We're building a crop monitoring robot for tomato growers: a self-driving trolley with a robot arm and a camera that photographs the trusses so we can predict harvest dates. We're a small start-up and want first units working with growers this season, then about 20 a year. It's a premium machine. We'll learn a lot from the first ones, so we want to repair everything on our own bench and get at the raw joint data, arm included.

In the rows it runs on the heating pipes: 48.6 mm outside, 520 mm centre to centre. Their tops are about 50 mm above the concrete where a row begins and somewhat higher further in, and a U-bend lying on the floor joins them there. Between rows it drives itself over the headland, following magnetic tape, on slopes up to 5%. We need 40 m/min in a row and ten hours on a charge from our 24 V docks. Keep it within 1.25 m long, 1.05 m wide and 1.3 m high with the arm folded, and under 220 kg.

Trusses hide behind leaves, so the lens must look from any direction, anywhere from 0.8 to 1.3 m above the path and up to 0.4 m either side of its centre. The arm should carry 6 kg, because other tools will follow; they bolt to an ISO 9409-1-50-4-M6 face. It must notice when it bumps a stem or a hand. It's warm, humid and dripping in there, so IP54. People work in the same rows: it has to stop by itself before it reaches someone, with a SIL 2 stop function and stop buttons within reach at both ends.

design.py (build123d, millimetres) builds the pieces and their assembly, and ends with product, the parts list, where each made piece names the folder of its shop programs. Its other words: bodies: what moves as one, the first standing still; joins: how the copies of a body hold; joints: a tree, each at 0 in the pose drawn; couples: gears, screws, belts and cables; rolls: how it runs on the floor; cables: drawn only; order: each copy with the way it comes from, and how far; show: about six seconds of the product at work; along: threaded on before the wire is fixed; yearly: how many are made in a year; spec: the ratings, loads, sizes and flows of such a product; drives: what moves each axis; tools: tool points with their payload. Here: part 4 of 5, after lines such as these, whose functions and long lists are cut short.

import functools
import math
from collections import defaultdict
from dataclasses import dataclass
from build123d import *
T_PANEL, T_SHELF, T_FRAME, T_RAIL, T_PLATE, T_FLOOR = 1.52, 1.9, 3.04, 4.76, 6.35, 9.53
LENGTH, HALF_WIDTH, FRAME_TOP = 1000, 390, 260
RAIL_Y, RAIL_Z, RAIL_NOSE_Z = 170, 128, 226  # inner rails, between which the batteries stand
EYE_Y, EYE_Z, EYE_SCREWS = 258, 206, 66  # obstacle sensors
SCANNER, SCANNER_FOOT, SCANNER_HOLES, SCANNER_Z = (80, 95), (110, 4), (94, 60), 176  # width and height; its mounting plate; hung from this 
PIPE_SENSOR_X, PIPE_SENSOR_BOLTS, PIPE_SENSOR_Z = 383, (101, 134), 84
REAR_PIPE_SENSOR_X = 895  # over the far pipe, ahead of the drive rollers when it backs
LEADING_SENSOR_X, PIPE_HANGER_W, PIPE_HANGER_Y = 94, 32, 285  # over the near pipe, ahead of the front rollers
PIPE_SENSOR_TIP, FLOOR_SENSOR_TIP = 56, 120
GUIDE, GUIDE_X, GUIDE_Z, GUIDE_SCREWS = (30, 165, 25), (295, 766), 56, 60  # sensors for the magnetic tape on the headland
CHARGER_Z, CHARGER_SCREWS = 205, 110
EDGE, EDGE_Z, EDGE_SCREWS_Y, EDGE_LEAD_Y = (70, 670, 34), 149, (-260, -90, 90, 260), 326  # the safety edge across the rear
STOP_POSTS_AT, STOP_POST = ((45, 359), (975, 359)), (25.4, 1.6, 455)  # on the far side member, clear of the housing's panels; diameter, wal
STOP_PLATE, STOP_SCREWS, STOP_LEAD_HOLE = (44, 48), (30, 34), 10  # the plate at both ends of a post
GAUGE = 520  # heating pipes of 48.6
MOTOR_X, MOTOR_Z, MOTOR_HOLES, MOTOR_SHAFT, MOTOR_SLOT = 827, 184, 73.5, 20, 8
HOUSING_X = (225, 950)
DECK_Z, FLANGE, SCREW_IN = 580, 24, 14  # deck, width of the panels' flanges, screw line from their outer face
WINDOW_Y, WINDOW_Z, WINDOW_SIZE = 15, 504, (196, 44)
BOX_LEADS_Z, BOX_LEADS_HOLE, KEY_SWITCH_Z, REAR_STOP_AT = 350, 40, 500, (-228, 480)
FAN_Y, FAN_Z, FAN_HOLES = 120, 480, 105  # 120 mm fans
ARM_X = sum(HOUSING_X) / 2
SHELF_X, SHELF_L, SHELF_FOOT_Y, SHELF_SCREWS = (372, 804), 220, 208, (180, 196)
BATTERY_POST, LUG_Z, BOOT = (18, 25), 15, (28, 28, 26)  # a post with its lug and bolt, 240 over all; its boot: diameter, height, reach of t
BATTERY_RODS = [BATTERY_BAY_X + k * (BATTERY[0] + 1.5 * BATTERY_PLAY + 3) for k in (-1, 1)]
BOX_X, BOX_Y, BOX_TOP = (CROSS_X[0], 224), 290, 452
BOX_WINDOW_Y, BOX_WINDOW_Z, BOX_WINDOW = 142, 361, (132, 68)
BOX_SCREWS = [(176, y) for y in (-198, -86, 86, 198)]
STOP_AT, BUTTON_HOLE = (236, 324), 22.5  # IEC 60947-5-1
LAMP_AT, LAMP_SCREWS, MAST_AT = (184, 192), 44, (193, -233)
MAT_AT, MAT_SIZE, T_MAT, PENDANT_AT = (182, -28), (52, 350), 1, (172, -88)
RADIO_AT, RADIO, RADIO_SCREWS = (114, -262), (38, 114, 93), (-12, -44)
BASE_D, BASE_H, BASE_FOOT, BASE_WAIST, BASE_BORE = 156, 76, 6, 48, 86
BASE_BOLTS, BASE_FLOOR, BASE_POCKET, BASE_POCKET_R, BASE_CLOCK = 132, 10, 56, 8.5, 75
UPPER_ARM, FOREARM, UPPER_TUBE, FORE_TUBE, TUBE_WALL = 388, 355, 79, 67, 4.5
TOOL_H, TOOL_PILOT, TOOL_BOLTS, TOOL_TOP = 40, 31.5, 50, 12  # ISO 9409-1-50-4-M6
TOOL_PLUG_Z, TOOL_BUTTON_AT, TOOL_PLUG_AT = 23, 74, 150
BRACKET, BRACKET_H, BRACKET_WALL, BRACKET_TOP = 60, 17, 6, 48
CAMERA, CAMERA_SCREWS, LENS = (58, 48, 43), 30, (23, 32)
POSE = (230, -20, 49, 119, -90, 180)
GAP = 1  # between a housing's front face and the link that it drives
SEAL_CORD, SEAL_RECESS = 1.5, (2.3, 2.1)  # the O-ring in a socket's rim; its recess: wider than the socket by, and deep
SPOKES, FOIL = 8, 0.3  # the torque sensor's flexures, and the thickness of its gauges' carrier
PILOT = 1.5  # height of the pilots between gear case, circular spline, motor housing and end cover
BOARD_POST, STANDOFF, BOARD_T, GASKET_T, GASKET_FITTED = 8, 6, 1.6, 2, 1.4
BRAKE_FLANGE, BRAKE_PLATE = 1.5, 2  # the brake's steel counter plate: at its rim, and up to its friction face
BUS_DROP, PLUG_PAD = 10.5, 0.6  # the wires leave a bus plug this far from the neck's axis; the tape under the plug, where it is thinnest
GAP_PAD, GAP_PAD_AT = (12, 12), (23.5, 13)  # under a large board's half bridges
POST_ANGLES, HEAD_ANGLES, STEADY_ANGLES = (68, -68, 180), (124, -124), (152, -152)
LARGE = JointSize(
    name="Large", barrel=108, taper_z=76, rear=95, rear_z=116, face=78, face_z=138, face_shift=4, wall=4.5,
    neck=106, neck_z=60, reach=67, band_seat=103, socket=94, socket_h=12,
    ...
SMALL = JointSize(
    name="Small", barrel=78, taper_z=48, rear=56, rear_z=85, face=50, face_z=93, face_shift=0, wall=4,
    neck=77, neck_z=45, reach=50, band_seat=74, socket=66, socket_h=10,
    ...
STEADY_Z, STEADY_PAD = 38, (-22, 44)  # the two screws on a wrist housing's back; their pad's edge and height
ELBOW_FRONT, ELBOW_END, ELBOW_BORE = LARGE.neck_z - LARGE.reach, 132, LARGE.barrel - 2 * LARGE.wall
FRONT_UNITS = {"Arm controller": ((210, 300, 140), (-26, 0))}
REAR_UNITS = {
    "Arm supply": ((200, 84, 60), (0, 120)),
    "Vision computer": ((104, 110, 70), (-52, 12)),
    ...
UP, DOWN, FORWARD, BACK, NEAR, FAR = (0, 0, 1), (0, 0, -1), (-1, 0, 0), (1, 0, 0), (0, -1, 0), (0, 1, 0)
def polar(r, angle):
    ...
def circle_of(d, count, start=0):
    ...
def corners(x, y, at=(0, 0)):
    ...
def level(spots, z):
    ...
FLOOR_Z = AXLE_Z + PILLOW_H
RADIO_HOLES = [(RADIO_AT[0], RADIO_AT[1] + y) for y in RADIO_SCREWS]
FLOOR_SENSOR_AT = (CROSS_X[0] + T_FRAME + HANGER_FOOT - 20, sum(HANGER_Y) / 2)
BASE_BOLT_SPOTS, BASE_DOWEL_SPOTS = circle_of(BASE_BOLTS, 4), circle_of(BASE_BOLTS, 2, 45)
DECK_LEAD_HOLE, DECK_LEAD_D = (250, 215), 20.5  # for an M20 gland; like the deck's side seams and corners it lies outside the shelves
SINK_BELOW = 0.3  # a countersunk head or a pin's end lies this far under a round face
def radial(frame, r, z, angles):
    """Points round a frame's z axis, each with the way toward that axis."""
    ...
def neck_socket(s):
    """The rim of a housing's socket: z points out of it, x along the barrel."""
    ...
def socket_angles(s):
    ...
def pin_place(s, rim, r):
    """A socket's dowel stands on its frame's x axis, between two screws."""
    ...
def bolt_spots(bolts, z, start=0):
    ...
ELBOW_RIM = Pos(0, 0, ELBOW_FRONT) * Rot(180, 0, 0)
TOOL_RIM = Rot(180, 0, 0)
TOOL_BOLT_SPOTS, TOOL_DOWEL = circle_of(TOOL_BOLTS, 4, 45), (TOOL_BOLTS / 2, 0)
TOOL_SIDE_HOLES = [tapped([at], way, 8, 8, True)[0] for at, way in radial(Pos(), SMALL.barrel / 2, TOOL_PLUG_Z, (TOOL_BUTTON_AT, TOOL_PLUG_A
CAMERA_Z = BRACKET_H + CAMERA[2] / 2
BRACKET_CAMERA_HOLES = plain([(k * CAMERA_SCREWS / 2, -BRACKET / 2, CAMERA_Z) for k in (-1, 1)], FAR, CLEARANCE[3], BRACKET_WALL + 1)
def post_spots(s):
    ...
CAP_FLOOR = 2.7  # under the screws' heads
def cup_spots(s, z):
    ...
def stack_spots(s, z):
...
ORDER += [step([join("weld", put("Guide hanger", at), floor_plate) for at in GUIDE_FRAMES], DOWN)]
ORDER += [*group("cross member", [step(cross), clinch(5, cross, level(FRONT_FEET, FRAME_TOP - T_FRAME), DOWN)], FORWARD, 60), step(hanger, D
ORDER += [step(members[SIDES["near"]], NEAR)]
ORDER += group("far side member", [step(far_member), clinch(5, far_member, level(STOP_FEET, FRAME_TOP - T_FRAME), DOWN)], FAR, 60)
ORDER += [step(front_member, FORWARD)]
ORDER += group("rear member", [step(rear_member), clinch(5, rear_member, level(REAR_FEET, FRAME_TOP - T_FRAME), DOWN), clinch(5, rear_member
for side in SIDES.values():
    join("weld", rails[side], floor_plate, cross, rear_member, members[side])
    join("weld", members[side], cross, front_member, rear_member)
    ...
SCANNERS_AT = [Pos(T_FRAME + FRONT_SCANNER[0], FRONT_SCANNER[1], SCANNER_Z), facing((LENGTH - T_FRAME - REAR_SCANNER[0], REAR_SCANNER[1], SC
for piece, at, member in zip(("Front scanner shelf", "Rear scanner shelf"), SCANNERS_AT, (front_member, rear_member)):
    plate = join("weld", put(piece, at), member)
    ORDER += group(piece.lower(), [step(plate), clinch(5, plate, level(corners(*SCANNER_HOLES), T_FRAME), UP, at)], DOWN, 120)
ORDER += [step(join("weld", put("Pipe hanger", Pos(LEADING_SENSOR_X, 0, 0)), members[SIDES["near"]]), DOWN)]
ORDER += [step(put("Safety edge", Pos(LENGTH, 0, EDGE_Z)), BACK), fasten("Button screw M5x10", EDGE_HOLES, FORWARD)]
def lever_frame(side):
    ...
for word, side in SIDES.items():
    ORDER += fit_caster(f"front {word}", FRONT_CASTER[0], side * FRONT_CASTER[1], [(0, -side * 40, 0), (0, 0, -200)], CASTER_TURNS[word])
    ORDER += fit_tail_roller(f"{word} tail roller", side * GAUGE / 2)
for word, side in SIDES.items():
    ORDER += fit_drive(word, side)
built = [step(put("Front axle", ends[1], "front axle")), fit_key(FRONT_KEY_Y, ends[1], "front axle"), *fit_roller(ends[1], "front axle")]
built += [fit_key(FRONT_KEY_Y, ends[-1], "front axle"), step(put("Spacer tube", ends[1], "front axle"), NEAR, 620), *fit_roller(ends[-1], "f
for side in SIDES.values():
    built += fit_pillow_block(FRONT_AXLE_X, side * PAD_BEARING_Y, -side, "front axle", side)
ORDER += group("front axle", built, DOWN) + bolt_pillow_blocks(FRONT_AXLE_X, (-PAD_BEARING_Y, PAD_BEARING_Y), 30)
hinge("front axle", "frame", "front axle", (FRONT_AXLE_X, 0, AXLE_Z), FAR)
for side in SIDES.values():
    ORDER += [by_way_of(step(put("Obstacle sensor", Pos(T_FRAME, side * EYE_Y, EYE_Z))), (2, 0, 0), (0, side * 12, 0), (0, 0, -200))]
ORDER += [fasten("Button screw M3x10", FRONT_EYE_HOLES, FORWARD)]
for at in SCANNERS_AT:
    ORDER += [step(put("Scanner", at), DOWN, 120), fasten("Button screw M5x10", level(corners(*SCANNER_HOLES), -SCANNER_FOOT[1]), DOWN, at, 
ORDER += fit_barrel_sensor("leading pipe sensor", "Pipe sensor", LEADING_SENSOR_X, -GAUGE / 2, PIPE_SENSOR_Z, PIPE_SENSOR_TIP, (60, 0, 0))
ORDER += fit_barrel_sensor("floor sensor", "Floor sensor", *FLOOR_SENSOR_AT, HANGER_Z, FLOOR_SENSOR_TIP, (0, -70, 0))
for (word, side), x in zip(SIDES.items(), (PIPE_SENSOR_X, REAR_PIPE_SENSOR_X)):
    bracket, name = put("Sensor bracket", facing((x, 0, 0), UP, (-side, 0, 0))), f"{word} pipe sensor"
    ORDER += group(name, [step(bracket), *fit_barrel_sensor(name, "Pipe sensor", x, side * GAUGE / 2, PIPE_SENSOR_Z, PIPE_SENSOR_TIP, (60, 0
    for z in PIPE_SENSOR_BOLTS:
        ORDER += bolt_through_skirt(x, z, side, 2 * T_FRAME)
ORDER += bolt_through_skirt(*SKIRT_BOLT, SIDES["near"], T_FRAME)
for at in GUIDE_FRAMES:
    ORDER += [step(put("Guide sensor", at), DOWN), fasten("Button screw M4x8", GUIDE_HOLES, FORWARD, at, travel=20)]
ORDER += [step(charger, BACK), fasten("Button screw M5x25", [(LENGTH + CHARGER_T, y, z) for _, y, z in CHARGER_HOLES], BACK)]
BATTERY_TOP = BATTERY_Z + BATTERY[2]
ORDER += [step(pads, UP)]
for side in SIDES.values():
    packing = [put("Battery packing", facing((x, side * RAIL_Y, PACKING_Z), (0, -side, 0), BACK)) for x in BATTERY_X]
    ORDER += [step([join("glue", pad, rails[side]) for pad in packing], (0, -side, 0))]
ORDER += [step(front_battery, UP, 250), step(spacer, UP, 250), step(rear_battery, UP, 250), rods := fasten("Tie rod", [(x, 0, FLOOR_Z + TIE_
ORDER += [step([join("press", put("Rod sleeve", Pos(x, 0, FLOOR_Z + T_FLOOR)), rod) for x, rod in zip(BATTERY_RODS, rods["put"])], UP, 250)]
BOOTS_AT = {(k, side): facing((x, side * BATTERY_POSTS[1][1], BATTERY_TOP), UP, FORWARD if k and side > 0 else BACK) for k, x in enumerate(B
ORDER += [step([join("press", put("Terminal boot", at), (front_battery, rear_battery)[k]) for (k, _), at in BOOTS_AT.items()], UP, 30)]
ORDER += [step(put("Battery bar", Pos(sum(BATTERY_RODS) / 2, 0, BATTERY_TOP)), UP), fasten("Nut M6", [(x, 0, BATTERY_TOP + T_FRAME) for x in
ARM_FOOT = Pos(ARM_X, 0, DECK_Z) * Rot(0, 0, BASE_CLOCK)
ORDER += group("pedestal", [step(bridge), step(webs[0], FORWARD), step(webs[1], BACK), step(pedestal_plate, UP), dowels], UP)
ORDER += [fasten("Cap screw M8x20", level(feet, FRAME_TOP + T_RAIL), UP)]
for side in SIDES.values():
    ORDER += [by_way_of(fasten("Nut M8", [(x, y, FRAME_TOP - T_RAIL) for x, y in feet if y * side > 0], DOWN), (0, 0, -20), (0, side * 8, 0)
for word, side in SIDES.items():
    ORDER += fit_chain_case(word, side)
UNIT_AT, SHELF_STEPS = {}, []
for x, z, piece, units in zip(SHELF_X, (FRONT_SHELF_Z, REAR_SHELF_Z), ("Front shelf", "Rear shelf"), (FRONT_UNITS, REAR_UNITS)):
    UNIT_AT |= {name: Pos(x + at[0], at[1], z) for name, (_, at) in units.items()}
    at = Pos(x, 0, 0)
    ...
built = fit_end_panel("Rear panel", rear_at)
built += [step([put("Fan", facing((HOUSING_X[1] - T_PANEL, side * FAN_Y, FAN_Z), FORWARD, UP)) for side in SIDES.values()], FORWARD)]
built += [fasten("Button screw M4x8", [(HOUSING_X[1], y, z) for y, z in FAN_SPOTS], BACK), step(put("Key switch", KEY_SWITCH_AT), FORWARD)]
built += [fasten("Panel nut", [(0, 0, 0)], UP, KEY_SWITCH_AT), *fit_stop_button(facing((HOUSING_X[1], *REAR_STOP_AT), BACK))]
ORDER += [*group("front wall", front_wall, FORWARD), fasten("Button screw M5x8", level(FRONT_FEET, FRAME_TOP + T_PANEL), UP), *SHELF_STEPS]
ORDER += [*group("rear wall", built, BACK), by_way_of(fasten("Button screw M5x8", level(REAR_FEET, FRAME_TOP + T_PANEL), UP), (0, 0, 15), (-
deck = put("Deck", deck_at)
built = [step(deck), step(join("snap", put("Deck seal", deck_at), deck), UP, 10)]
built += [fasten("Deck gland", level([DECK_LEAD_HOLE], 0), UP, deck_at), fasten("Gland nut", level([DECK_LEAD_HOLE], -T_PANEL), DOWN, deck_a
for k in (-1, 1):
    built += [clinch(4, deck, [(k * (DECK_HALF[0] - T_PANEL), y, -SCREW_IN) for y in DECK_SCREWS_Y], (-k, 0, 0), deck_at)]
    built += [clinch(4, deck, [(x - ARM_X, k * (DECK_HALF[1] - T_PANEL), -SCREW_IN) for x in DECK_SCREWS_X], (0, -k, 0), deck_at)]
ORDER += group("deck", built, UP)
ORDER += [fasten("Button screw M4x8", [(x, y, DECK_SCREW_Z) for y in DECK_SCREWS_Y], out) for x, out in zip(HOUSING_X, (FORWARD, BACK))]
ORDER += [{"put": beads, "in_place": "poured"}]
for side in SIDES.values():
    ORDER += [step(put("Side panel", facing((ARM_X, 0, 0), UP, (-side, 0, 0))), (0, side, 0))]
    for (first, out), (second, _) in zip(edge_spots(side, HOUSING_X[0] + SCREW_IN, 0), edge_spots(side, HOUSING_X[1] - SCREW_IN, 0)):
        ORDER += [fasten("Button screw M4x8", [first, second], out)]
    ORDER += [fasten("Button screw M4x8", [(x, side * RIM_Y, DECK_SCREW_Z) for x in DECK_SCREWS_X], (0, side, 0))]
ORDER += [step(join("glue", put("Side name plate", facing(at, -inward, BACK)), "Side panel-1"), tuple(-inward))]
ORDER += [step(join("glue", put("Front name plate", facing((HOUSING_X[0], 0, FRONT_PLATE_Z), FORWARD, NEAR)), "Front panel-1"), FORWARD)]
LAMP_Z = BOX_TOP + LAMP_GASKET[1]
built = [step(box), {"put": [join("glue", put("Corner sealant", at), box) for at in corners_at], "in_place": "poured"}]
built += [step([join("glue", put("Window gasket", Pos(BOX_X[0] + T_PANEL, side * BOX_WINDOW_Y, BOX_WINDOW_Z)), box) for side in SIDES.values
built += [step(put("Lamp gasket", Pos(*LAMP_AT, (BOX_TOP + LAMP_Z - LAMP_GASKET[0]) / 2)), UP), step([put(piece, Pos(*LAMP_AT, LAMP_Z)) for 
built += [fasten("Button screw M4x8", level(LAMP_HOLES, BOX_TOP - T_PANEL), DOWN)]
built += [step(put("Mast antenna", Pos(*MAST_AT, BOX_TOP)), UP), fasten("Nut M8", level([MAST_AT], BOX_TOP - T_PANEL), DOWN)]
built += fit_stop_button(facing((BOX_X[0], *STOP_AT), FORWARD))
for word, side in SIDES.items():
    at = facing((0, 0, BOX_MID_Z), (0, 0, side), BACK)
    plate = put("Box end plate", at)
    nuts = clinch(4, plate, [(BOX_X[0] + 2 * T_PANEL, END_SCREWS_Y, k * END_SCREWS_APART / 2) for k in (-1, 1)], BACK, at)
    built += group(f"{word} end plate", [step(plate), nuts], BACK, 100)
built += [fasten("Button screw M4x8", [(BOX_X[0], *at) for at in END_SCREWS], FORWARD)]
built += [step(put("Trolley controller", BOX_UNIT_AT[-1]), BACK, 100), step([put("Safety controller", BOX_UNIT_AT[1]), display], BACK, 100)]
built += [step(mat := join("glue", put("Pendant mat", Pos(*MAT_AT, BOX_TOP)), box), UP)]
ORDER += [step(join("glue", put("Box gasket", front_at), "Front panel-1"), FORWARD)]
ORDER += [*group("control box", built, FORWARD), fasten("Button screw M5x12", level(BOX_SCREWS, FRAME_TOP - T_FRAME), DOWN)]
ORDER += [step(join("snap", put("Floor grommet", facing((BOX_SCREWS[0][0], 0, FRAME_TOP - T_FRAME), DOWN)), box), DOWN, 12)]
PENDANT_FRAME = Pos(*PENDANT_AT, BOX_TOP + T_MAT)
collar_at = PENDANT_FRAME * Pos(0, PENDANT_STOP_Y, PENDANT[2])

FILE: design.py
ORDER += [step([join("rests", put("Pendant", PENDANT_FRAME), mat), put("Pendant collar", collar_at), put("Pendant button", collar_at * Pos(0, 0, 5))], UP)]

RADIO_FRAME = Pos(*RADIO_AT, FRAME_TOP)
post = {name: RADIO_FRAME * Pos(x, y, RADIO[2] + ANTENNA_POST_H) for name, (x, y) in ANTENNA_POSTS.items()}
radio = [put("Radio", RADIO_FRAME), put("Radio clip", RADIO_FRAME * Pos(-RADIO[0] / 2, 32, 0)), put("Rod antenna", post["rod"]), put("Stub antenna", post["stub"])]
radio += [put("Radio terminal", RADIO_FRAME * Pos(x, y, RADIO[2])) for x, y in RADIO_TERMINALS]
radio += [put("Paddle antenna", post[name] * Pos(0, 0, KNUCKLE) * Rot(0, 0, turn) * Rot(0, lean, 0)) for name, turn, lean in (("upright", -35, 0), ("raised", -4, 46), ("lying", -16, 77))]
ORDER += [step(radio, UP, 120), fasten("Button screw M4x8", level(RADIO_HOLES, FRAME_TOP - T_FRAME), DOWN, travel=20)]

# ---------------------------------------------------------------- stop posts
for word, post_at in zip(("front", "rear"), STOP_POSTS_AT):
    post_foot = Pos(*post_at, FRAME_TOP)
    post_head = post_foot * Pos(0, 0, T_PLATE + STOP_POST[2])
    station_at = post_head * Pos(0, 0, T_PLATE)
    stop_post = put("Stop post", post_foot * Pos(0, 0, T_PLATE))
    lower, upper = [join("weld", put("Stop plate", at), stop_post) for at in (post_foot, post_head)]
    built = [step(stop_post), step(lower, DOWN), step(upper, UP)]
    built += [step([put("Stop station", station_at), put("Station button", station_at * Pos(0, 0, STOP_STATION[2]))], UP)]
    # Between the plates the screws come in from the side, each pair from its own side of the post.
    pairs = [(k, [(x, y) for x, y in corners(*STOP_SCREWS) if y * k > 0]) for k in (-1, 1)]
    built += [by_way_of(fasten("Button screw M5x12", level(pair, 0), DOWN, post_head), (0, 0, -20), (0, k * 150, 0)) for k, pair in pairs]
    ORDER += group(f"{word} stop post", built, UP)
    ORDER += [by_way_of(fasten("Button screw M5x12", level(pair, T_PLATE), UP, post_foot), (0, 0, 20), (0, k * 150, 0)) for k, pair in pairs]


# ---------------------------------------------------------------- arm
def screw_name(bolts):
    return f"Cap screw M{bolts[2]}x{bolts[3]}"


def plug_x(s):
    """The bus plug is taped to the motor housing, in the neck, clear of the wires that twist."""
    return s.gear / 2 - 0.1 + PLUG_PAD + s.plug[0] / 2


def terminator_lead(s):
    """From the free bus socket to the resistor."""
    x, top = -bus_span(s), s.board_z + BOARD_T
    return [(x, 0, top), (x, 0, top + s.bus_bend), (x, TERMINATOR_Y, top + s.bus_bend)]


def line_socket(s, rim, piece, body):
    """A socket's dowel, pressed in from outside, and the O-ring in its rim."""
    (d, length, _), (at, way) = s.socket_pin, pin_place(s, rim, s.band_seat / 2 - SINK_BELOW)
    pin = join("press", put(f"Dowel {d}x{length}", facing(at, way), body), piece)
    return [step(pin, tuple(-Vector(way)), 15), step(put(f"{s.name} socket seal", rim * Pos(0, 0, -SEAL_RECESS[1] / 2), body), way_of(rim), 10)]


def tape_plug(pad, plug, size, bore, wall, at, way, body):
    name = put(plug, at * Pos(wall_plug_x(size, bore), 0, 0), body)
    return [step(join("glue", put(pad, at, body), wall, name), way, 110), step(name, way, 110)]


def build_joint(name, s, case, case_body, output, output_body):
    """The steps that build one joint: gear, motor and board make one drive on the bench, which slides into the housing. case and output: the frames of the housing and of the output flange."""
    rotor_body, rear, front = f"{name} rotor", way_of(case), way_of(case, DOWN)
    fixed = lambda piece, at=HERE: put(f"{s.name} {piece}", case * at, case_body)
    spinning = lambda piece, at=HERE: put(f"{s.name} {piece}", case * at, rotor_body)
    driven = lambda piece, at=HERE: put(f"{s.name} {piece}", output * at, output_body)

    # The gear comes first: the round flexspline is bolted to the output bearing, and the circular spline is laid over it in full view.
    cup, centring = driven("flexspline"), driven("centring hub")
    tube = join("press", driven("centre tube"), centring)
    drive = [step([fixed("output race"), driven("output ring")]), step(fixed("gear case"), rear), fasten(f"Cap screw M3x{keeper_screw(s)}", keeper_spots(s, s.ring_z[1]), DOWN, case, case_body)]
    drive += [step(cup, rear), *group(f"{name} tube", [step(centring), step(tube, rear, 30)], rear, 60)]
    drive += [fasten(screw_name(s.cup_bolts), cup_spots(s, s.cup_z + s.cup_clamp), UP, output, output_body), step(fixed("circular spline"), rear, 100)]

    motor_case, shaft, cover = fixed("motor housing"), spinning("motor shaft"), fixed("end cover")
    stator, rotor = join("glue", fixed("stator"), motor_case), join("glue", spinning("rotor"), shaft)
    # Both bearings are pressed on the shaft. The front one is set in retaining compound and takes the gear's thrust; the rear one slides against its spring.
    bearings = [[fixed("bearing outer", Pos(0, 0, z)), join("press", spinning("bearing inner", Pos(0, 0, z)), shaft)] for z in (s.bearing_z, s.motor_end - PILOT)]
    join("glue", bearings[0][0], motor_case)
    wave, hub = spinning("wave generator"), join("press", spinning("encoder hub"), shaft)
    motor = [step(motor_case), step(stator, rear), *group(f"{name} shaft", [step(shaft), step(rotor, rear), step(bearings[0], front), step(bearings[1], rear)], rear, 80)]
    motor += [step(fixed("wave spring"), rear, 30), step(cover, rear, 40), step([brake := fixed("brake"), fixed("brake plate"), spinning("brake disc")], rear)]
    motor += [fasten(f"Cap screw M3x{cover_screw(s)}", cover_spots(s, s.cover_end + BRAKE_FLANGE), UP, case, case_body)]
    # The optical ring is centred and bonded on its hub, and the tube's bearing is set in it in retaining compound, on primer; both are pulled off the shaft with the hub.
    tube_bearing = [join("glue", spinning("tube bearing outer"), hub), driven("tube bearing inner")]
    motor += group(f"{name} encoder hub", [step(hub), step(tube_bearing, rear, 15), step(join("glue", spinning("motor encoder"), hub), rear, 15)], rear, 30)
    motor += [step(wave, front), step(join("snap", spinning("circlip"), shaft), front, 8)]
    # The wave generator enters the meshed flexspline last, while a bench supply frees the brake and turns the shaft slowly.
    drive += [*group(f"{name} motor", motor, rear, 130), fasten(screw_name(s.stack_bolts), stack_spots(s, s.cover_end + BRAKE_FLANGE), UP, case, case_body, 80)]

    drive += [step([fixed(head, Rot(0, 0, angle)) for head, angle in zip(("motor read head", "read head"), HEAD_ANGLES)], rear)]
    drive += [fasten("Cap screw M2.5x6", level(head_spots(s), s.brake_end + HEAD_EAR), UP, case, case_body), fasten("Board standoff", level(post_spots(s), s.brake_end), UP, case, case_body)]
    drive += [step(join("press", driven("output encoder"), tube), rear)]
    if s is LARGE:
        drive += [fasten("Gap pad", [(GAP_PAD_AT[0], k * GAP_PAD_AT[1], s.brake_end - 0.5) for k in (-1, 1)], UP, case, case_body)]
        join("glue", brake, *drive[-1]["put"])
    # Brake and read heads are plugged in under the board while it is held above its standoffs, open on all sides.
    board, posts = fixed("drive board", Pos(0, 0, s.board_z)), level(post_spots(s), s.board_z + BOARD_T)
    drive += [step(board, rear), fasten("Standoff", posts[:2], UP, case, case_body), fasten("Cap screw M3x6", posts[2:], UP, case, case_body)]

    housing, plug = fixed("housing"), driven("output flange")
    steps = [step(housing), *line_socket(s, case * neck_socket(s), housing, case_body), *group(f"{name} drive", drive, front, 150)]
    steps += [fasten(screw_name(s.mount), bolt_spots(s.mount, s.ring_z[1], 180 / s.mount[1]), DOWN, case, case_body)]
    if s is SMALL:
        steps += [fasten("Sunk screw M3x16", [at], tuple(-Vector(way)), case, case_body) for at, way in radial(HERE, s.barrel / 2 - SINK_BELOW, STEADY_Z, STEADY_ANGLES)]
    flange_steps = [step(plug), step(join("glue", driven("strain gauges"), plug), front), step(join("press", driven("cable bush"), plug), front, 18)]
    steps += [step(join("press", fixed("lip seal"), housing), front, 20)]
    steps += [*group(f"{name} flange", flange_steps, front, 40), fasten(screw_name(s.out_bolts), bolt_spots(s.out_bolts, 0), DOWN, output, output_body)]
    bus_plug = fixed("bus plug", Pos(plug_x(s), 0, s.plug_z))
    pad = join("glue", fixed("plug pad", Pos(0, 0, s.plug_z)), motor_case, bus_plug)
    steps += [step(join("snap", fixed("strain relief", Pos(0, 0, s.board_z)), board), rear, 15), step(pad, way_of(case, BACK)), step(bus_plug, way_of(case, BACK))]
    if name == "wrist 3":
        steps += [step(put("Bus terminator", case * Pos(*terminator_lead(s)[-1]), case_body), rear, 15)]
    steps += [step(fixed("gasket", Pos(0, 0, s.rear_z - (GASKET_T - GASKET_FITTED) / 2)), rear), step(fixed("cap"), rear)]
    steps += [fasten("Sealing screw", level(post_spots(s)[:2], s.post_z + CAP_FLOOR), UP, case, case_body)]
    hinge(rotor_body, case_body, rotor_body, point(case, z=s.bearing_z), rear)
    return steps, [stator, rotor], [wave, cup]


def close_socket(s, rim, body):
    """The radial screws, and the band that covers them and the dowel."""
    screw = "Sunk screw M{}x{}".format(*s.socket_screw)
    steps = [fasten(screw, [at], tuple(-Vector(way)), HERE, body, 20) for at, way in radial(rim, s.band_seat / 2 - SINK_BELOW, -s.socket_h / 2, socket_angles(s))]
    return steps + [{"put": [put(f"{s.name} band", rim, body)], "in_place": "opened"}]


def add_joint(name, s, case, output, on, moves, comes_from, span, speed):
    """The first two housings turn on their output flanges; the others stand, and their flanges turn."""
    turns = name in ("base", "shoulder")
    steps, motor, gear = build_joint(name, s, case, moves if turns else on, output, on if turns else moves)
    JOINTS.insert(-1, {"name": name, "type": "hinge", "on": on, "moves": moves, "at": point(case, z=s.ring_z[1] + 3), "axis": way_of(case), "range": span})
    COUPLES.append({"follows": f"{name} rotor", "drive": name, "ratio": s.ratio if turns else -s.ratio, "between": gear, "unit": True})
    DRIVES.append({"joint": name, "by": motor, "rated": s.torque[0], "peak": s.torque[1], "speed": speed, "brake": True})
    return group(f"{name} joint", steps, comes_from, 40)


def on_flange(s, output):
    """A small housing whose neck takes this output flange."""
    return output * Pos(0, 0, -GAP) * neck_socket(s).inverse()


# The ranges are those of the joints alone: the controller keeps the arm off the deck, off the stop posts and off itself.
FULL_TURNS, ELBOW_RANGE = [-360, 360], [180 - POSE[2] - 150, 180 - POSE[2] + 150]
OUT1 = ARM_FOOT * Pos(0, 0, BASE_H + GAP)
J1 = Pos(ARM_X, 0, DECK_Z + BASE_H + GAP) * Rot(0, 0, POSE[0])
OUT2 = J1 * neck_socket(LARGE) * Pos(0, 0, GAP)
J2 = OUT2 * Rot(0, 0, POSE[1])
J3 = J2 * Pos(UPPER_ARM, 0, 0) * Rot(0, 0, 180)
OUT3 = J3 * Rot(0, 0, POSE[2])
ELBOW = OUT3 * Pos(0, 0, ELBOW_FRONT - GAP) * Rot(180, 0, 0)
J4 = ELBOW * Pos(FOREARM, 0, LARGE.neck_z - SMALL.neck_z) * Rot(0, 0, 180)
OUT4 = J4 * Rot(0, 0, POSE[3])
J5 = on_flange(SMALL, OUT4)
OUT5 = J5 * Rot(0, 0, POSE[4])
J6 = on_flange(SMALL, OUT5)
OUT6 = J6 * Rot(0, 0, POSE[5])
TOOL = OUT6 * Pos(0, 0, -GAP) * TOOL_RIM
BRACKET_FRAME = TOOL * Pos(0, 0, TOOL_H)
CAMERA_FRAME = BRACKET_FRAME * Pos(0, BRACKET_WALL - BRACKET / 2 + CAMERA[1] / 2, CAMERA_Z)
NECKS = [j * neck_socket(s) for j, s in ((J1, LARGE), (J2, LARGE), (J3, LARGE), (J4, SMALL), (J5, SMALL), (J6, SMALL))]
ELBOW_NECK = ELBOW * neck_socket(LARGE)
BASE_RIM, BASE_INSIDE = ARM_FOOT * Pos(0, 0, BASE_H), Pos(ARM_X, 0, DECK_Z) * Rot(0, 0, 180)
BASE_PLUG_Z, WRIST_FUSE_Z, ELBOW_COIL_Z = 32, 24, 14

ORDER += [step(arm_base := put("Arm base", ARM_FOOT), UP), fasten("Cap screw M8x25", level(BASE_BOLT_SPOTS, BASE_FLOOR), UP, ARM_FOOT, travel=80)]
ORDER += tape_plug("Base plug pad", "Large bus plug", LARGE.plug, BASE_BORE, arm_base, BASE_INSIDE * Pos(0, 0, BASE_PLUG_Z), UP, "frame") + line_socket(LARGE, BASE_RIM, arm_base, "frame")
ORDER += add_joint("base", LARGE, J1, OUT1, "frame", "shoulder", UP, FULL_TURNS, 150) + close_socket(LARGE, BASE_RIM, "frame")
ORDER += add_joint("shoulder", LARGE, J2, OUT2, "shoulder", "upper arm", way_of(J2), FULL_TURNS, 150) + close_socket(LARGE, NECKS[0], "shoulder")
ORDER += [step(put("Upper arm", NECKS[1], "upper arm"), way_of(NECKS[1]))] + close_socket(LARGE, NECKS[1], "upper arm")
ORDER += add_joint("elbow", LARGE, J3, OUT3, "upper arm", "forearm", way_of(NECKS[1]), ELBOW_RANGE, 180) + close_socket(LARGE, NECKS[2], "upper arm")
elbow = put("Elbow", ELBOW, "forearm")
built = [step(elbow), *tape_plug("Fuse pad", "Wrist fuse", WRIST_FUSE, ELBOW_BORE, elbow, ELBOW * Pos(0, 0, WRIST_FUSE_Z), way_of(ELBOW_NECK), "forearm")]
built += line_socket(LARGE, ELBOW * ELBOW_RIM, elbow, "forearm") + line_socket(LARGE, ELBOW_NECK, elbow, "forearm")
ORDER += group("elbow link", built, way_of(ELBOW), 60) + close_socket(LARGE, ELBOW * ELBOW_RIM, "forearm")
ORDER += [step(put("Forearm", ELBOW_NECK, "forearm"), way_of(ELBOW_NECK))] + close_socket(LARGE, ELBOW_NECK, "forearm")
ORDER += add_joint("wrist 1", SMALL, J4, OUT4, "forearm", "first wrist", way_of(ELBOW_NECK), FULL_TURNS, 225) + close_socket(SMALL, NECKS[3], "forearm")
ORDER += add_joint("wrist 2", SMALL, J5, OUT5, "first wrist", "second wrist", way_of(J4, DOWN), FULL_TURNS, 225) + close_socket(SMALL, NECKS[4], "first wrist")
built, comes = add_joint("wrist 3", SMALL, J6, OUT6, "second wrist", "flange", way_of(J5, DOWN), FULL_TURNS, 225)
ORDER += [built, by_way_of(comes, way_of(J5, (0, 0, -30)), way_of(J4, (0, 0, -250)))] + close_socket(SMALL, NECKS[5], "second wrist")
tool = put("Tool flange", TOOL, "flange")
ORDER += group("tool flange", [step(tool), *line_socket(SMALL, TOOL * TOOL_RIM, tool, "flange")], UP, 60) + close_socket(SMALL, TOOL * TOOL_RIM, "flange")
ORDER += [fasten(piece, [h.at], tuple(-Vector(h.along)), TOOL, "flange", 15) for piece, h in zip(("Teach button", "Tool socket"), TOOL_SIDE_HOLES)]
pin = fasten("Dowel 6x12", level([TOOL_DOWEL], -6), UP, BRACKET_FRAME, "flange")
join("press", tool, *pin["put"])
ORDER += [pin, step(put("Camera bracket", BRACKET_FRAME, "flange"), UP), fasten("Cap screw M6x20", level(TOOL_BOLT_SPOTS, BRACKET_H - 7), UP, BRACKET_FRAME, "flange")]
ORDER += [step(put("Camera", CAMERA_FRAME, "flange"), UP), fasten("Cap screw M3x12", [h.at for h in BRACKET_CAMERA_HOLES], NEAR, BRACKET_FRAME, "flange", 15)]

# What lies on the deck: the repeater in the camera's data lead, its supply, and the plug between those two
ADAPTER, CONNECTOR, SERVICE_PLUG = (76, 40, 26), (46, 34, 16), (30, 36, 14)
ADAPTERS_AT = [Pos(722, -100, DECK_Z) * Rot(0, 0, -40), Pos(572, -122, DECK_Z) * Rot(0, 0, -62)]
CONNECTOR_AT = Pos(596, -186, DECK_Z) * Rot(0, 0, 20)
SERVICE_PLUG_AT = facing((222, -HALF_WIDTH, 198), NEAR, BACK)
ORDER += [step([join("rests", put(piece, at), deck) for piece, at in zip(("Camera adapter", "Adapter supply"), ADAPTERS_AT)] + [join("rests", put("Lead connector", CONNECTOR_AT), deck)], UP, 30)]
ORDER += [step(put("Service plug", SERVICE_PLUG_AT), NEAR)]


# ================================================================ cables
CABLES = []
BEND_RATIO = 3.2  # a fixed lead's bend radius, in diameters
RED, DARK, GREY, YELLOW, ORANGE = "#c4243c rubber", "black rubber", "#8b8e92 rubber", "#d2b83c rubber", "#e07820 rubber"


def on(body, points, frame=HERE):
    return [(body, Vector(point(frame, *p))) for p in points]


def add_cable(d, colour, stations):
    digits = lambda v, n: [round(c, n) for c in v]
    CABLES.append({"d": d, "finish": colour, "through": [[body, digits(at, 2), digits(way.normalized(), 4)] for body, at, way in stations]})


def lay(d, colour, run):
    """A fixed lead: straight from corner to corner, and round each on an arc."""
    ways = [b[1] - a[1] for a, b in zip(run, run[1:])]
    stations = [(*run[0], ways[0])]
    for k, (body, at) in enumerate(run[1:-1]):
        before, after = ways[k], ways[k + 1]
        room = min(before.length / (1.02 if k == 0 else 2.02), after.length / (1.02 if k == len(ways) - 2 else 2.02))
        cut = min(BEND_RATIO * d * math.tan(math.radians(before.get_angle(after)) / 2), room)
        stations += [(body, at - before.normalized() * cut, before), (body, at + after.normalized() * cut, after)] if cut > 0.3 else [(body, at, after)]
    add_cable(d, colour, stations + [(*run[-1], ways[-1])])


def drape(d, colour, run):
    """A lead that lies or hangs loose, on a smooth curve through its points."""
    ways = [(b[1] - a[1]).normalized() for a, b in zip(run, run[1:])]
    add_cable(d, colour, [(*station, a + b) for station, a, b in zip(run, [ways[0], *ways], [*ways, ways[-1]])])


# ---------------------------------------------------------------- in the arm
# Each joint is wired on the bench: the crimped contacts are threaded through it, and then latched into their plugs.
# In the arm only the in-line plugs are joined: in the base, in each neck and in the elbow. Each has a spare turn of wire, so that it is reached with the next link drawn off by 100.
def bus_in(s):
    """From the board's socket through the strain relief into the centre tube."""
    # The bus plugs lie flat on the board; their wires end upright at the socket's middle
    top, span = s.board_z + BOARD_T, bus_span(s)
    return [(-span, 0, top), (-span, 0, top + s.bus_bend), (0, 0, top + s.bus_bend), (0, 0, s.brake_end)]


def bus_out(s):
    """From the board's other socket over its flat, and down the notch beside the brake to the plug in the neck."""
    top, socket, x = s.board_z + BOARD_T, bus_out_socket(s)[0], board_flat(s) + 3.2
    over = [(socket, 0, top), (socket, 0, top + s.bus_bend), (x, 0, top + s.bus_bend), (x, 0, s.cover_end + 8)]
    plug_top = s.plug_z + s.plug[2]
    return over + [(plug_x(s), 0, max(s.motor_end + 2, plug_top + 4)), (plug_x(s), 0, plug_top)]


def spare_turn(s, frame, z, out):
    """Once round a socket at this height, from the -x side, and then along its axis."""
    half = s.coil[0]
    return [point(frame, x, y, z) for x, y in ((-BUS_DROP, -half), (half, -half), (half, half), (0, half), (0, 0))] + [point(frame, 0, 0, out)]


def bus_loop(s):
    """From the plug in the neck, round its spare turn, into the next link."""
    return [(plug_x(s), 0, s.plug_z), (plug_x(s), 0, s.neck_z - BUS_DROP), *spare_turn(s, neck_socket(s), -s.coil[1], 10)]


def wall_loop(x, plug_z, coil_z, out):
    """The same from a plug on the wall of the base or of the elbow."""
    return [(x, 0, plug_z), (x, 0, coil_z), *spare_turn(LARGE, HERE, coil_z, out)]


def alongside(run, across):
    """The run of a wire that lies beside its bundle's middle; across is square to the first stretch."""
    ways = [(b[1] - a[1]).normalized() for a, b in zip(run, run[1:])]
    moved = [(run[0][0], run[0][1] + across)]
    for (body, at), before, after in zip(run[1:], ways, ways[1:] + ways[-1:]):
        share = across.dot(after) / (1 + before.dot(after))
        moved.append((body, at + across - before * share))
        across = across - (before + after) * share
    return moved


def wire_bus(s, *legs):
    """Three wires of 48 V and three of 0 V round the CAN pair, or in the wrists one of each. Each leg: its body, its points and their frame."""
    run, d = [station for leg in legs for station in on(*leg)], s.bus_wire
    if s is LARGE:
        wires = zip([(0, 0), *circle_of(2 * d + 0.1, 6)], (YELLOW, *(RED, DARK) * 3))
    else:
        wires = zip(circle_of(1.2 * d, 3, 90), (YELLOW, RED, DARK))
    for across, colour in wires:
        lay(d, colour, alongside(run, Vector(way_of(legs[0][2], (*across, 0)))))


def wire_joint(s, case, case_body, output_body):
    """Motor, brake, both encoders and the torque sensor, each to the joint's own board. The leads under the board are 30 long or more, and lie in a loop."""
    x = lead_notch(s)[0] - lead_notch(s)[1] / 2 + 2
    lay(1.2 * s.lead, ORANGE, on(case_body, [(x, 0, s.motor_end - 2), (x, 0, s.brake_end + 0.5), (*motor_pads(s), s.board_z)], case))
    r, outside, coil = s.posts / 2, s.posts / 2 + 6, polar(s.posts / 2, 45)
    round_post = level([coil, polar(outside, 58), polar(outside, 80), brake_socket(s)], s.brake_end + BOARD_POST / 2)
    lay(1.2, GREY, on(case_body, [(*coil, s.brake_end), *round_post, (*brake_socket(s), s.board_z)], case))
    for angle in HEAD_ANGLES:
        (x, y), back = head_socket(s, angle), -math.copysign(3.5, angle)
        round_head = level([(r - 0.5, back), (r - 0.5, 2 * back), (outside, 2 * back), (outside, y), (x, y)], s.brake_end + HEAD_EAR / 2)
        lay(1, GREY, on(case_body, [*round_head, (x, y, s.board_z)], case * Rot(0, 0, angle)))
    (x, y), top, beside, foil = gauge_socket(s), s.board_z + BOARD_T, 0.5 - s.bundle / 2, -sum(gauge_ring(s)) / 4
    from_gauges = [(0, foil, -FOIL), (0, foil, -4), (0, beside, -4), (0, beside, 4)]
    lay(1, GREY, on(output_body, from_gauges, case) + on(case_body, [(0, beside, s.brake_end), (0, beside, top + 5), (x, y, top + 5), (x, y, top)], case))


ARM_JOINTS = [
    (LARGE, J1, "shoulder", "frame"), (LARGE, J2, "upper arm", "shoulder"), (LARGE, J3, "upper arm", "forearm"),
    (SMALL, J4, "forearm", "first wrist"), (SMALL, J5, "first wrist", "second wrist"), (SMALL, J6, "second wrist", "flange"),
]
CONTROLLER_BACK, LOOM_X, LOOM_Z = SHELF_X[0] + FRONT_UNITS["Arm controller"][1][0] + FRONT_UNITS["Arm controller"][0][0] / 2, 696, 480
for joint in ARM_JOINTS:
    wire_joint(*joint)
base_plug_x, fuse_x = wall_plug_x(LARGE.plug, BASE_BORE), wall_plug_x(WRIST_FUSE, ELBOW_BORE)
to_base_plug = on("frame", [(base_plug_x, 0, BASE_PLUG_Z - 8), (base_plug_x, 0, BASE_PLUG_Z)], BASE_INSIDE)
lay(8, ORANGE, on("frame", [(CONTROLLER_BACK, 0, LOOM_Z + 14), (ARM_X - 30, 0, LOOM_Z + 14)]) + to_base_plug)
wire_bus(LARGE, ("shoulder", bus_in(LARGE), J1), ("frame", wall_loop(base_plug_x, BASE_PLUG_Z + LARGE.plug[2], BASE_H - LARGE.coil[1], BASE_H + 10)[::-1], BASE_INSIDE))
wire_bus(LARGE, ("upper arm", bus_in(LARGE), J2), ("shoulder", bus_loop(LARGE)[::-1], J1))
wire_bus(LARGE, ("upper arm", bus_loop(LARGE), J2), ("upper arm", bus_loop(LARGE)[::-1], J3))
wire_bus(LARGE, ("upper arm", bus_in(LARGE), J3), ("forearm", wall_loop(fuse_x, WRIST_FUSE_Z, ELBOW_COIL_Z, ELBOW_FRONT - 10)[::-1], ELBOW))

fuse_top = WRIST_FUSE_Z + WRIST_FUSE[2]
through_elbow = [(fuse_x, 0, fuse_top), (fuse_x, 0, fuse_top + 10), (0, 0, fuse_top + 10), (LARGE.reach, 0, LARGE.neck_z)]
wire_bus(SMALL, ("forearm", through_elbow, ELBOW), ("forearm", bus_loop(SMALL)[::-1], J4))
for (_, case, body, _), (_, next_case, next_body, _) in zip(ARM_JOINTS[3:], ARM_JOINTS[4:]):
    wire_bus(SMALL, (body, bus_in(SMALL), case), (next_body, bus_loop(SMALL)[::-1], next_case))
for s, case, body, _ in ARM_JOINTS:
    wire_bus(s, (body, bus_out(s), case))
lay(SMALL.bus_wire, YELLOW, on("second wrist", terminator_lead(SMALL), J6))
for k, angle in zip((-1, 1), (TOOL_BUTTON_AT, TOOL_PLUG_AT)):
    x, y, top = 0.9 * k, tool_socket(SMALL)[1], SMALL.board_z + BOARD_T
    from_board = [(x, y, top), (x, y, top + y / 2), (x, 0, top + y / 2), (x, 0, SMALL.ring_z[2])]
    to_fitting = [(0, 0, 5), (0, 0, TOOL_PLUG_Z), (*polar(SMALL.barrel / 2 - 8, angle), TOOL_PLUG_Z)]
    lay(SMALL.lead, GREY, on("second wrist", from_board, J6) + on("flange", to_fitting, TOOL))

# ---------------------------------------------------------------- under the deck
BOX_SIDE = BOX_WINDOW_Y - BOX_UNIT[1] / 2
DUCT_X = HOUSING_X[1] - 18  # where leads drop behind the rear shelf


def from_key_switch(side, lug_up=False):
    x, y = HOUSING_X[1] - KEY_BODY[1] - KEY_STUD_L, side * KEY_STUDS / 2
    return [(x + 5, y, KEY_SWITCH_Z + 4), (x + 5, y, KEY_SWITCH_Z + 40)] if lug_up else [(x, y, KEY_SWITCH_Z), (x - 30, y, KEY_SWITCH_Z)]


def from_charger(y):
    return [(LENGTH, y, CHARGER_Z), (LENGTH - 100, y, CHARGER_Z), (LENGTH - 100, y, FRAME_TOP + 25), (DUCT_X, y, FRAME_TOP + 75), (DUCT_X, y, LOOM_Z - 18), (DUCT_X - 70, y, LOOM_Z - 18)]


def from_post(battery, side):
    return [point(BOOTS_AT[battery, side], x, 0, LUG_Z) for x in (BATTERY_POST[0] / 2, 2 * BOOT[2])]


def from_arm_controller(y):
    return [(CONTROLLER_BACK, y, LOOM_Z), (LOOM_X - 30, y, LOOM_Z)]


def from_box(side, k):
    """From a unit in the control box, through the front panel's grommet and over the batteries."""
    x, y, z, lane = BOX_X[0] + 12 + 12 * k, side * (4 + 5 * (k % 2)), BOX_LEADS_Z - 8 + 5.5 * k, side * (32 + 8 * k)
    return [(x, side * BOX_SIDE, z), (x, y, z), (HOUSING_X[0] + 30, y, z), (BATTERY_RODS[0] - 12, lane, BATTERY_TOP + 15), (ARM_X - 50, lane, BATTERY_TOP + 15), (ARM_X + 40, lane, LOOM_Z - 14), (LOOM_X - 15, lane, LOOM_Z - 8)]


def from_motor(y):
    return [(MOTOR_X, y, MOTOR_Z + 35), (MOTOR_X, y, FRAME_TOP + 40), (DUCT_X, y, FRAME_TOP + 40), (DUCT_X, y, LOOM_Z - 20), (DUCT_X - 50, y, LOOM_Z - 20), (DUCT_X - 50, y, LOOM_Z + 45)]


def from_fan(side):
    return [(HOUSING_X[1] - T_PANEL - 25, side * (FAN_Y - 55), FAN_Z + 35), (HOUSING_X[1] - 70, side * (FAN_Y - 55), FAN_Z + 35)]


battery_plus = [*from_post(1, -1), (ARM_X + 55, -78, LOOM_Z + 5), (LOOM_X, -78, LOOM_Z + 5)]
battery_minus = [*from_post(0, -1), (ARM_X - 50, -85, BATTERY_TOP + 45), (ARM_X + 15, -68, LOOM_Z + 12), (LOOM_X, -68, LOOM_Z + 12)]
free_slot = from_box(-1, 3)[2:]
drive_safety = [(BOX_X[0] + 40, BOX_SIDE, BOX_LEADS_Z + 22), (BOX_X[0] + 40, free_slot[0][1], BOX_LEADS_Z + 22), (BOX_X[0] + 72, *free_slot[0][1:]), *free_slot]
LOOM = [  # diameter (6.5: a wire of 10 mm2), colour, and each end: a unit on the rear shelf, or the way from something else
    (6.5, RED, battery_plus, "Main fuse"), (6.5, DARK, battery_minus, "Minus bar"),
    (6.5, RED, from_charger(-5), "Charge diode"), (6.5, DARK, from_charger(5), "Minus bar"), (6.5, RED, "Charge diode", "Main fuse"),
    (6.5, RED, from_key_switch(-1), "Main fuse"), (6.5, RED, from_key_switch(1), "Contactor A"), (6.5, RED, from_key_switch(1, lug_up=True), "Tap fuses"),
    (6.5, RED, "Contactor A", "Contactor B"), (6.5, RED, "Contactor B", "Wheel driver"), (6.5, RED, "Contactor B", "Arm supply"),
    (6.5, DARK, "Minus bar", "Wheel driver"), (6.5, DARK, "Minus bar", "Arm supply"), (6.5, DARK, "Minus bar", "Tap fuses"),
    (5, GREY, "Tap fuses", "Computer supply"), (4, GREY, "Tap fuses", "Network switch"), (5, GREY, "Computer supply", "Vision computer"), (5, YELLOW, "Network switch", "Vision computer"),
    (8, ORANGE, from_arm_controller(60), "Arm supply"), (5, GREY, from_arm_controller(-20), "Tap fuses"), (5, YELLOW, from_arm_controller(-32), "Network switch"),
    (5, GREY, from_box(-1, 0), "Tap fuses"), (4, YELLOW, from_box(-1, 1), "Wheel driver"), (5, YELLOW, from_box(-1, 2), "Network switch"),
    (5, GREY, from_box(1, 0), "Tap fuses"), (4, GREY, from_box(1, 1), "Contactor A"), (4, GREY, from_box(1, 2), "Contactor B"),
    *[(d, colour, from_motor(side * y), "Wheel driver") for side in SIDES.values() for d, colour, y in ((7, ORANGE, 28), (5, GREY, 42))],
    *[(3, DARK, from_fan(side), "Tap fuses") for side in SIDES.values()],
    (5, GREY, drive_safety, "Wheel driver"),
]
FROM_THE_DECK = ("Vision computer", "Tap fuses")
TERMINALS = {name: (name in FROM_THE_DECK) + sum(name in (a, b) for *_, a, b in LOOM) for name in REAR_UNITS}
TAKEN = defaultdict(int)


def terminal(name, level_z):
    """The next free terminal on a unit's strip, and the way up from it."""
    length, width, height = REAR_UNITS[name][0]
    TAKEN[name] += 1
    x, y, z = point(UNIT_AT[name], 7 - length / 2, (width - 12) * ((TAKEN[name] - 0.5) / TERMINALS[name] - 0.5), height - 2)
    return [(x, y, z), (x, y, level_z)]


for k, (d, colour, *both) in enumerate(LOOM):
    first, last = [terminal(end, LOOM_Z + 15 + 7 * (k % 8)) if isinstance(end, str) else end for end in both]
    lay(d, colour, on("frame", first + last[::-1]))
lay(6.5, RED, on("frame", [from_post(battery, 1)[0] for battery in (0, 1)]))
lay(4, GREY, on("frame", from_box(1, 3)[:5] + [(ARM_X - 50, 40, LOOM_Z - 25), (CONTROLLER_BACK, 40, LOOM_Z - 25)]))
(y, z), x, through = REAR_STOP_AT, HOUSING_X[0] + 22, BOX_LEADS_Z + 13
lay(4, GREY, on("frame", [(HOUSING_X[1] - 48, y, z), (x + 60, y, z), (x, y, through), (x, -2, through), (BOX_X[0] + 60, -2, through), (BOX_X[0] + 60, BOX_SIDE, through)]))

# ---------------------------------------------------------------- at the control box
BOX_FLOOR_HOLE, BOX_UNIT_FACE = BOX_SCREWS[0][0], BOX_SCREWS[0][0] - BOX_UNIT[0] / 2


def up_into_box(run, lane, side, row=1):
    """On from the run's end under the cross member, and up through the box's floor to the controller on that side. Row 0 rises in the grommet's middle."""
    x, (_, y, z), high = BOX_FLOOR_HOLE + 5 * lane, run[-1], FRAME_TOP + 36 - 6 * row
    lay(4, DARK, on("frame", run + [(x, math.copysign(30, y), z), (x, 5 * side * row, z), (x, 5 * side * row, high), (x, side * BOX_SIDE, high)]))


def along_side(y, z, x):
    """Tied under a side member's top, as far as the cross member."""
    return [(840, y, z), (x, y, z), (x, math.copysign(80, y), z)]


SAFETY_SIDE, TROLLEY_SIDE = SIDES["far"], SIDES["near"]
pipe_sensor_top, guide_top, under_floor = PIPE_SENSOR_TIP + SENSOR_L + 8, GUIDE_Z + GUIDE[2], FLOOR_Z - 7
for side, eye_lane, switch_lane in ((1, -2, 0), (-1, -1, 1)):
    up_into_box([(T_FRAME + 72, side * EYE_Y, EYE_Z), (110, side * EYE_Y, EYE_Z), (110, side * 90, EYE_Z)], eye_lane, SAFETY_SIDE, side > 0)
    under_rail = [(876, side * 150, RAIL_Z - 8), (876, side * 240, RAIL_Z - 8)]
    up_into_box([*[point(lever_frame(side), x, 0, 13) for x in (47, 70)], *under_rail, *along_side(side * 265, EYE_Z - 6, 205)], switch_lane, SAFETY_SIDE, side > 0)
front_lead, rear_lead = [[point(at, SCANNER[0] / 2 + x, 0, -25) for x in (0, 16)] for at in SCANNERS_AT]
up_into_box([*front_lead, (BOX_FLOOR_HOLE - 10, -90, SCANNER_Z - 10)], -2, SAFETY_SIDE, 0)
up_into_box([*rear_lead, (883, 150, RAIL_Z - 8), (883, 240, RAIL_Z - 8), *along_side(275, EYE_Z + 6, 205)], -1, SAFETY_SIDE)
up_into_box([(LENGTH, EDGE_LEAD_Y, EDGE_Z), (905, EDGE_LEAD_Y, EDGE_Z), *along_side(EDGE_LEAD_Y, EYE_Z + 18, 215)], 2, SAFETY_SIDE)
up_into_box([(LEADING_SENSOR_X, -GAUGE / 2, pipe_sensor_top), *[(x, -GAUGE / 2, SCANNER_Z) for x in (LEADING_SENSOR_X, 195)], (195, -80, SCANNER_Z)], 2, SAFETY_SIDE, 0)
up_into_box([(PIPE_SENSOR_X, -GAUGE / 2, pipe_sensor_top), (PIPE_SENSOR_X, -GAUGE / 2, EYE_Z + 12), *along_side(-GAUGE / 2, EYE_Z + 12, 212)[1:]], 0, SAFETY_SIDE, 0)
up_into_box([(REAR_PIPE_SENSOR_X, GAUGE / 2, pipe_sensor_top), (REAR_PIPE_SENSOR_X, GAUGE / 2, 170), *along_side(285, EYE_Z + 12, 210)], 1, SAFETY_SIDE)
station_z, (front_post, rear_post) = FRAME_TOP + 2 * T_PLATE + STOP_POST[2], STOP_POSTS_AT
up_into_box([(*front_post, station_z), (*front_post, EYE_Z + 16), (98, front_post[1], EYE_Z + 16), (98, 80, EYE_Z + 16)], -1, SAFETY_SIDE, 2)
up_into_box([(*rear_post, station_z), (*rear_post, EYE_Z + 30), (930, rear_post[1], EYE_Z + 30), *along_side(305, EYE_Z + 24, 220)], 0, SAFETY_SIDE, 2)
x = GUIDE_X[0] + GUIDE[0] / 2
up_into_box([(x, -62, guide_top), (x, -62, under_floor), (228, -62, under_floor), (228, -62, EYE_Z + 6)], 1, TROLLEY_SIDE)
x = GUIDE_X[1] - GUIDE[0] / 2
up_into_box([(x, -10, guide_top), (x, -10, under_floor), (420, -10, under_floor), (340, -52, under_floor), (234, -52, under_floor), (234, -52, EYE_Z - 12)], -2, TROLLEY_SIDE)
lay(4, GREY, on("frame", [(BOX_X[0] + 48, *STOP_AT), (210, *STOP_AT), (210, STOP_AT[0], 360), (180, STOP_AT[0], 360), (180, BOX_SIDE + BOX_UNIT[1], 360)]))
drip_y = BOX_SIDE + BOX_UNIT[1] + 42  # the beacon's lead hangs in a drip loop beside the controller
lay(4, GREY, on("frame", [(*LAMP_AT, LAMP_Z), (*LAMP_AT, 430), (LAMP_AT[0], drip_y, 430), (LAMP_AT[0], drip_y, 368), (LAMP_AT[0], BOX_SIDE + BOX_UNIT[1], 388)]))
lay(4, GREY, on("frame", [(BOX_FLOOR_HOLE, side * BOX_SIDE, 390) for side in SIDES.values()]))
lay(3, DARK, on("frame", [(*MAST_AT, BOX_TOP - 12), (*MAST_AT, 390), (MAST_AT[0], -BOX_SIDE - BOX_UNIT[1], 390)]))
lay(4, YELLOW, on("frame", [(RADIO_AT[0], RADIO_AT[1] + RADIO[1] / 2, 338), (RADIO_AT[0], -182, 338), (BOX_UNIT_FACE, -182, 338)]))
CONTROLLER_SOCKETS = CONTROLLER_BACK - FRONT_UNITS["Arm controller"][0][0] - 6
coil = [(133, 85, 415), (132, 100, 351), (132, 76, 289), (130, 20, 266), (128, -22, 310), (126, -22, 375), (125, 20, 412), (125, 70, 388), (123, 78, 332), (122, 38, 312), (120, -6, 350), (118, 10, 400)]
coil += [(116, 60, 400), (115, 90, 350), (116, 66, 292), (119, 16, 274), (121, -16, 330), (130, -4, 410)]
drape(7, DARK, on("frame", [(PENDANT_AT[0], PENDANT_AT[1] + PENDANT[1] / 2, 461), (168, 18, 463), (137, 52, 457), *coil, (140, 4, 466), (190, 24, 484), (220, 20, WINDOW_Z), (CONTROLLER_SOCKETS, 20, WINDOW_Z)]))
drape(4, DARK, on("frame", [(CONTROLLER_SOCKETS, 5, WINDOW_Z - 6), (215, 6, 496), (175, 8, 482), (138, -2, 458), (132, -4, 410), (134, -30, 376), (134, -70, 366), (BOX_UNIT_FACE, -92, 364)]))
to_floor_sensor = [(132, 180, 322), (120, 188, 270), (118, 192, 228), (150, 195, 214), (172, 172, 216), (FLOOR_SENSOR_AT[0], 142, 206), (*FLOOR_SENSOR_AT, FLOOR_SENSOR_TIP + SENSOR_L + 8)]
drape(4, DARK, on("frame", [(BOX_UNIT_FACE - 4, 176, 338), *to_floor_sensor]))
radio_terminal = point(RADIO_FRAME, *RADIO_TERMINALS[0], RADIO[2] + 16)
drape(4, RED, on("frame", [radio_terminal, (104, -256, 400), (110, -243, 436), (132, -206, 466), (130, -159, 456), (130, -110, 407), (133, -122, 365), (BOX_UNIT_FACE, -160, 347)]))
plug_top = point(SERVICE_PLUG_AT, 0, SERVICE_PLUG[1] / 2, SERVICE_PLUG[2] / 2)
drape(5, YELLOW, on("frame", [point(RADIO_FRAME, RADIO[0] / 2, -48, 84), (152, -318, 332), (174, -340, 299), (192, -375, 277), (210, -398, 251), plug_top]))

# ---------------------------------------------------------------- the camera's leads
camera_back, lying = -CAMERA[0] / 2 - 6, DECK_Z + 4
to_socket = [(*polar(SMALL.barrel / 2 + r, TOOL_PLUG_AT), TOOL_PLUG_Z) for r in (20, 2.5)]
lay(4, DARK, on("flange", [(camera_back, 11, -10), (camera_back - 17, 11, -10)], CAMERA_FRAME) + on("flange", to_socket, TOOL))
round_wrist = on("second wrist", [(60, -22, -34), (50, 6, -4), (29, 35, -3), (-1, 46, 2), (-31, 47, 17), (-56, 46, 39)], J6)
on_deck = [(610, -187, 732), (606, -160, 689), (600, -136, 649), (584, -106, 628), (550, -94, 616), (503, -84, 598), *level([(448, -59), (415, -15), (392, 12), (368, 0), (371, -45), (388, -105), (431, -172), (509, -203)], lying)]
connector_ends = [point(CONNECTOR_AT, k * CONNECTOR[0] / 2, 0, 6) for k in (-1, 1)]
repeater_ends = [point(ADAPTERS_AT[0], k * ADAPTER[0] / 2, 0, 10) for k in (-1, 1)]
# One screened Ethernet lead runs from the camera to the repeater, and a second from there to the vision computer.
to_repeater = level([(562, -224), (614, -218), (660, -204), (705, -206), (752, -196), (786, -168), (776, -142)], lying)
drape(5, DARK, on("flange", [(camera_back, -11, -10), (camera_back - 16, -13, -15)], CAMERA_FRAME) + round_wrist + on("frame", on_deck + to_repeater + repeater_ends[1:]))
drape(3, RED, on("frame", [point(ADAPTERS_AT[1], 0, -ADAPTER[1] / 2, 8), *level([(540, -148), (540, -182), (558, -198)], lying + 2), connector_ends[0]]))
drape(3, RED, on("frame", [connector_ends[1], (642, -164, lying), (690, -134, lying), point(ADAPTERS_AT[0], 0, -ADAPTER[1] / 2, 8)]))
from_repeater = [repeater_ends[0], *level([(684, -52), (730, -32), (792, -12), (826, 50)], lying)]
from_supply = [point(ADAPTERS_AT[1], 0, ADAPTER[1] / 2, 8), *level([(640, -92), (690, -20), (790, 50)], lying)]
for (d, dx), start, unit in zip(GLAND_LEADS, (from_repeater, from_supply), FROM_THE_DECK):
    x, y, top = ARM_X + DECK_LEAD_HOLE[0] + dx, DECK_LEAD_HOLE[1], DECK_Z + GLAND_H
    arch = [(x, y - 85, lying + 6), (x, y - 46, top), (x, y - 22, top + 24), (x, y, top + 6), (x, y, top), (x, y, DECK_Z - GLAND_THREAD)]
    x_up = x + math.copysign(44, dx)
    drip_loop = [(x, y, LOOM_Z - 30), ((x + x_up) / 2, y, LOOM_Z - 52), (x_up, y, LOOM_Z - 30), (x_up, y, LOOM_Z + 30), (x_up, y - 40, LOOM_Z + 68)]
    (tx, ty, tz), _ = terminal(unit, 0)
    drape(d, DARK, on("frame", start + arch + drip_loop + [(tx + 4, ty + 40, LOOM_Z + 68), (tx, ty, LOOM_Z + 30), (tx, ty, tz)]))


# ================================================================ materials, finishes and what is bought
BLUE, WHITE, CREAM, BLACK = "#0b76c4 paint", "#ecebe4 paint", "#e4e0b8 paint", "black plastic"
STEEL, STAINLESS, ALUMINIUM, CAST = "mild steel S235", "stainless steel 304", "aluminium 6061-T6", "aluminium A356"
MADE = [
    (STEEL, BLUE, "Near side member, Far side member, Front member, Rear member, Cross member, Near rail, Far rail, Floor plate, Bearing pad, Caster plate, Tail plate, Gusset, Sensor hanger, Guide hanger, Pipe hanger, Front scanner shelf, Rear scanner shelf"),
    (STEEL, "dark grey paint", "Pedestal bridge, Pedestal web, Pedestal plate, Chain pan, Inner cheek, Outer cheek"),
    (STEEL, "zinc steel", "Sensor bracket, Battery bar"),
    ("galvanised steel DX51D", "zinc steel", "Front shelf, Rear shelf, Chain guard"),
    ("steel C45", "zinc steel", "Rail roller, Front axle, Stub axle"),
    (STAINLESS, "stainless steel", "Spacer tube, Side panel, Front panel, Rear panel, Deck, Box end plate, Stop post, Stop plate, Large centre tube, Small centre tube"),
    ("steel DC01", CREAM, "Control box"),
    ("acrylic", "white plastic", "Side name plate, Front name plate"),
    ("rubber EPDM", "#4a4a42 rubber", "Pendant mat"),
    (CAST, WHITE, "Large housing, Small housing, Elbow, Upper arm, Forearm"),
    (ALUMINIUM, WHITE, "Arm base, Tool flange"),
    (ALUMINIUM, "#1b1c1e paint", "Camera bracket"),
    (ALUMINIUM, "aluminium", "Large gear case, Small gear case, Large motor housing, Small motor housing, Large end cover, Small end cover"),
    ("aluminium 7075-T6", "aluminium", "Large output flange, Small output flange, Large encoder hub, Small encoder hub"),
    ("alloy steel 42CrMo4", "steel", "Large motor shaft, Small motor shaft, Large centring hub, Small centring hub"),
    ("PA12", WHITE, "Large cap, Small cap"),
    ("silicone", "#a9a9a3 rubber", "Large band, Small band"),
    ("foam", "#e2e1da rubber", "Large gasket, Small gasket"),
    ("FR4", "green plastic", "Large drive board, Small drive board"),
]
PIECES = {name: {"folder": name.lower().replace(" ", "_"), "material": material, "finish": finish} for material, finish, names in MADE for name in names.split(", ")}
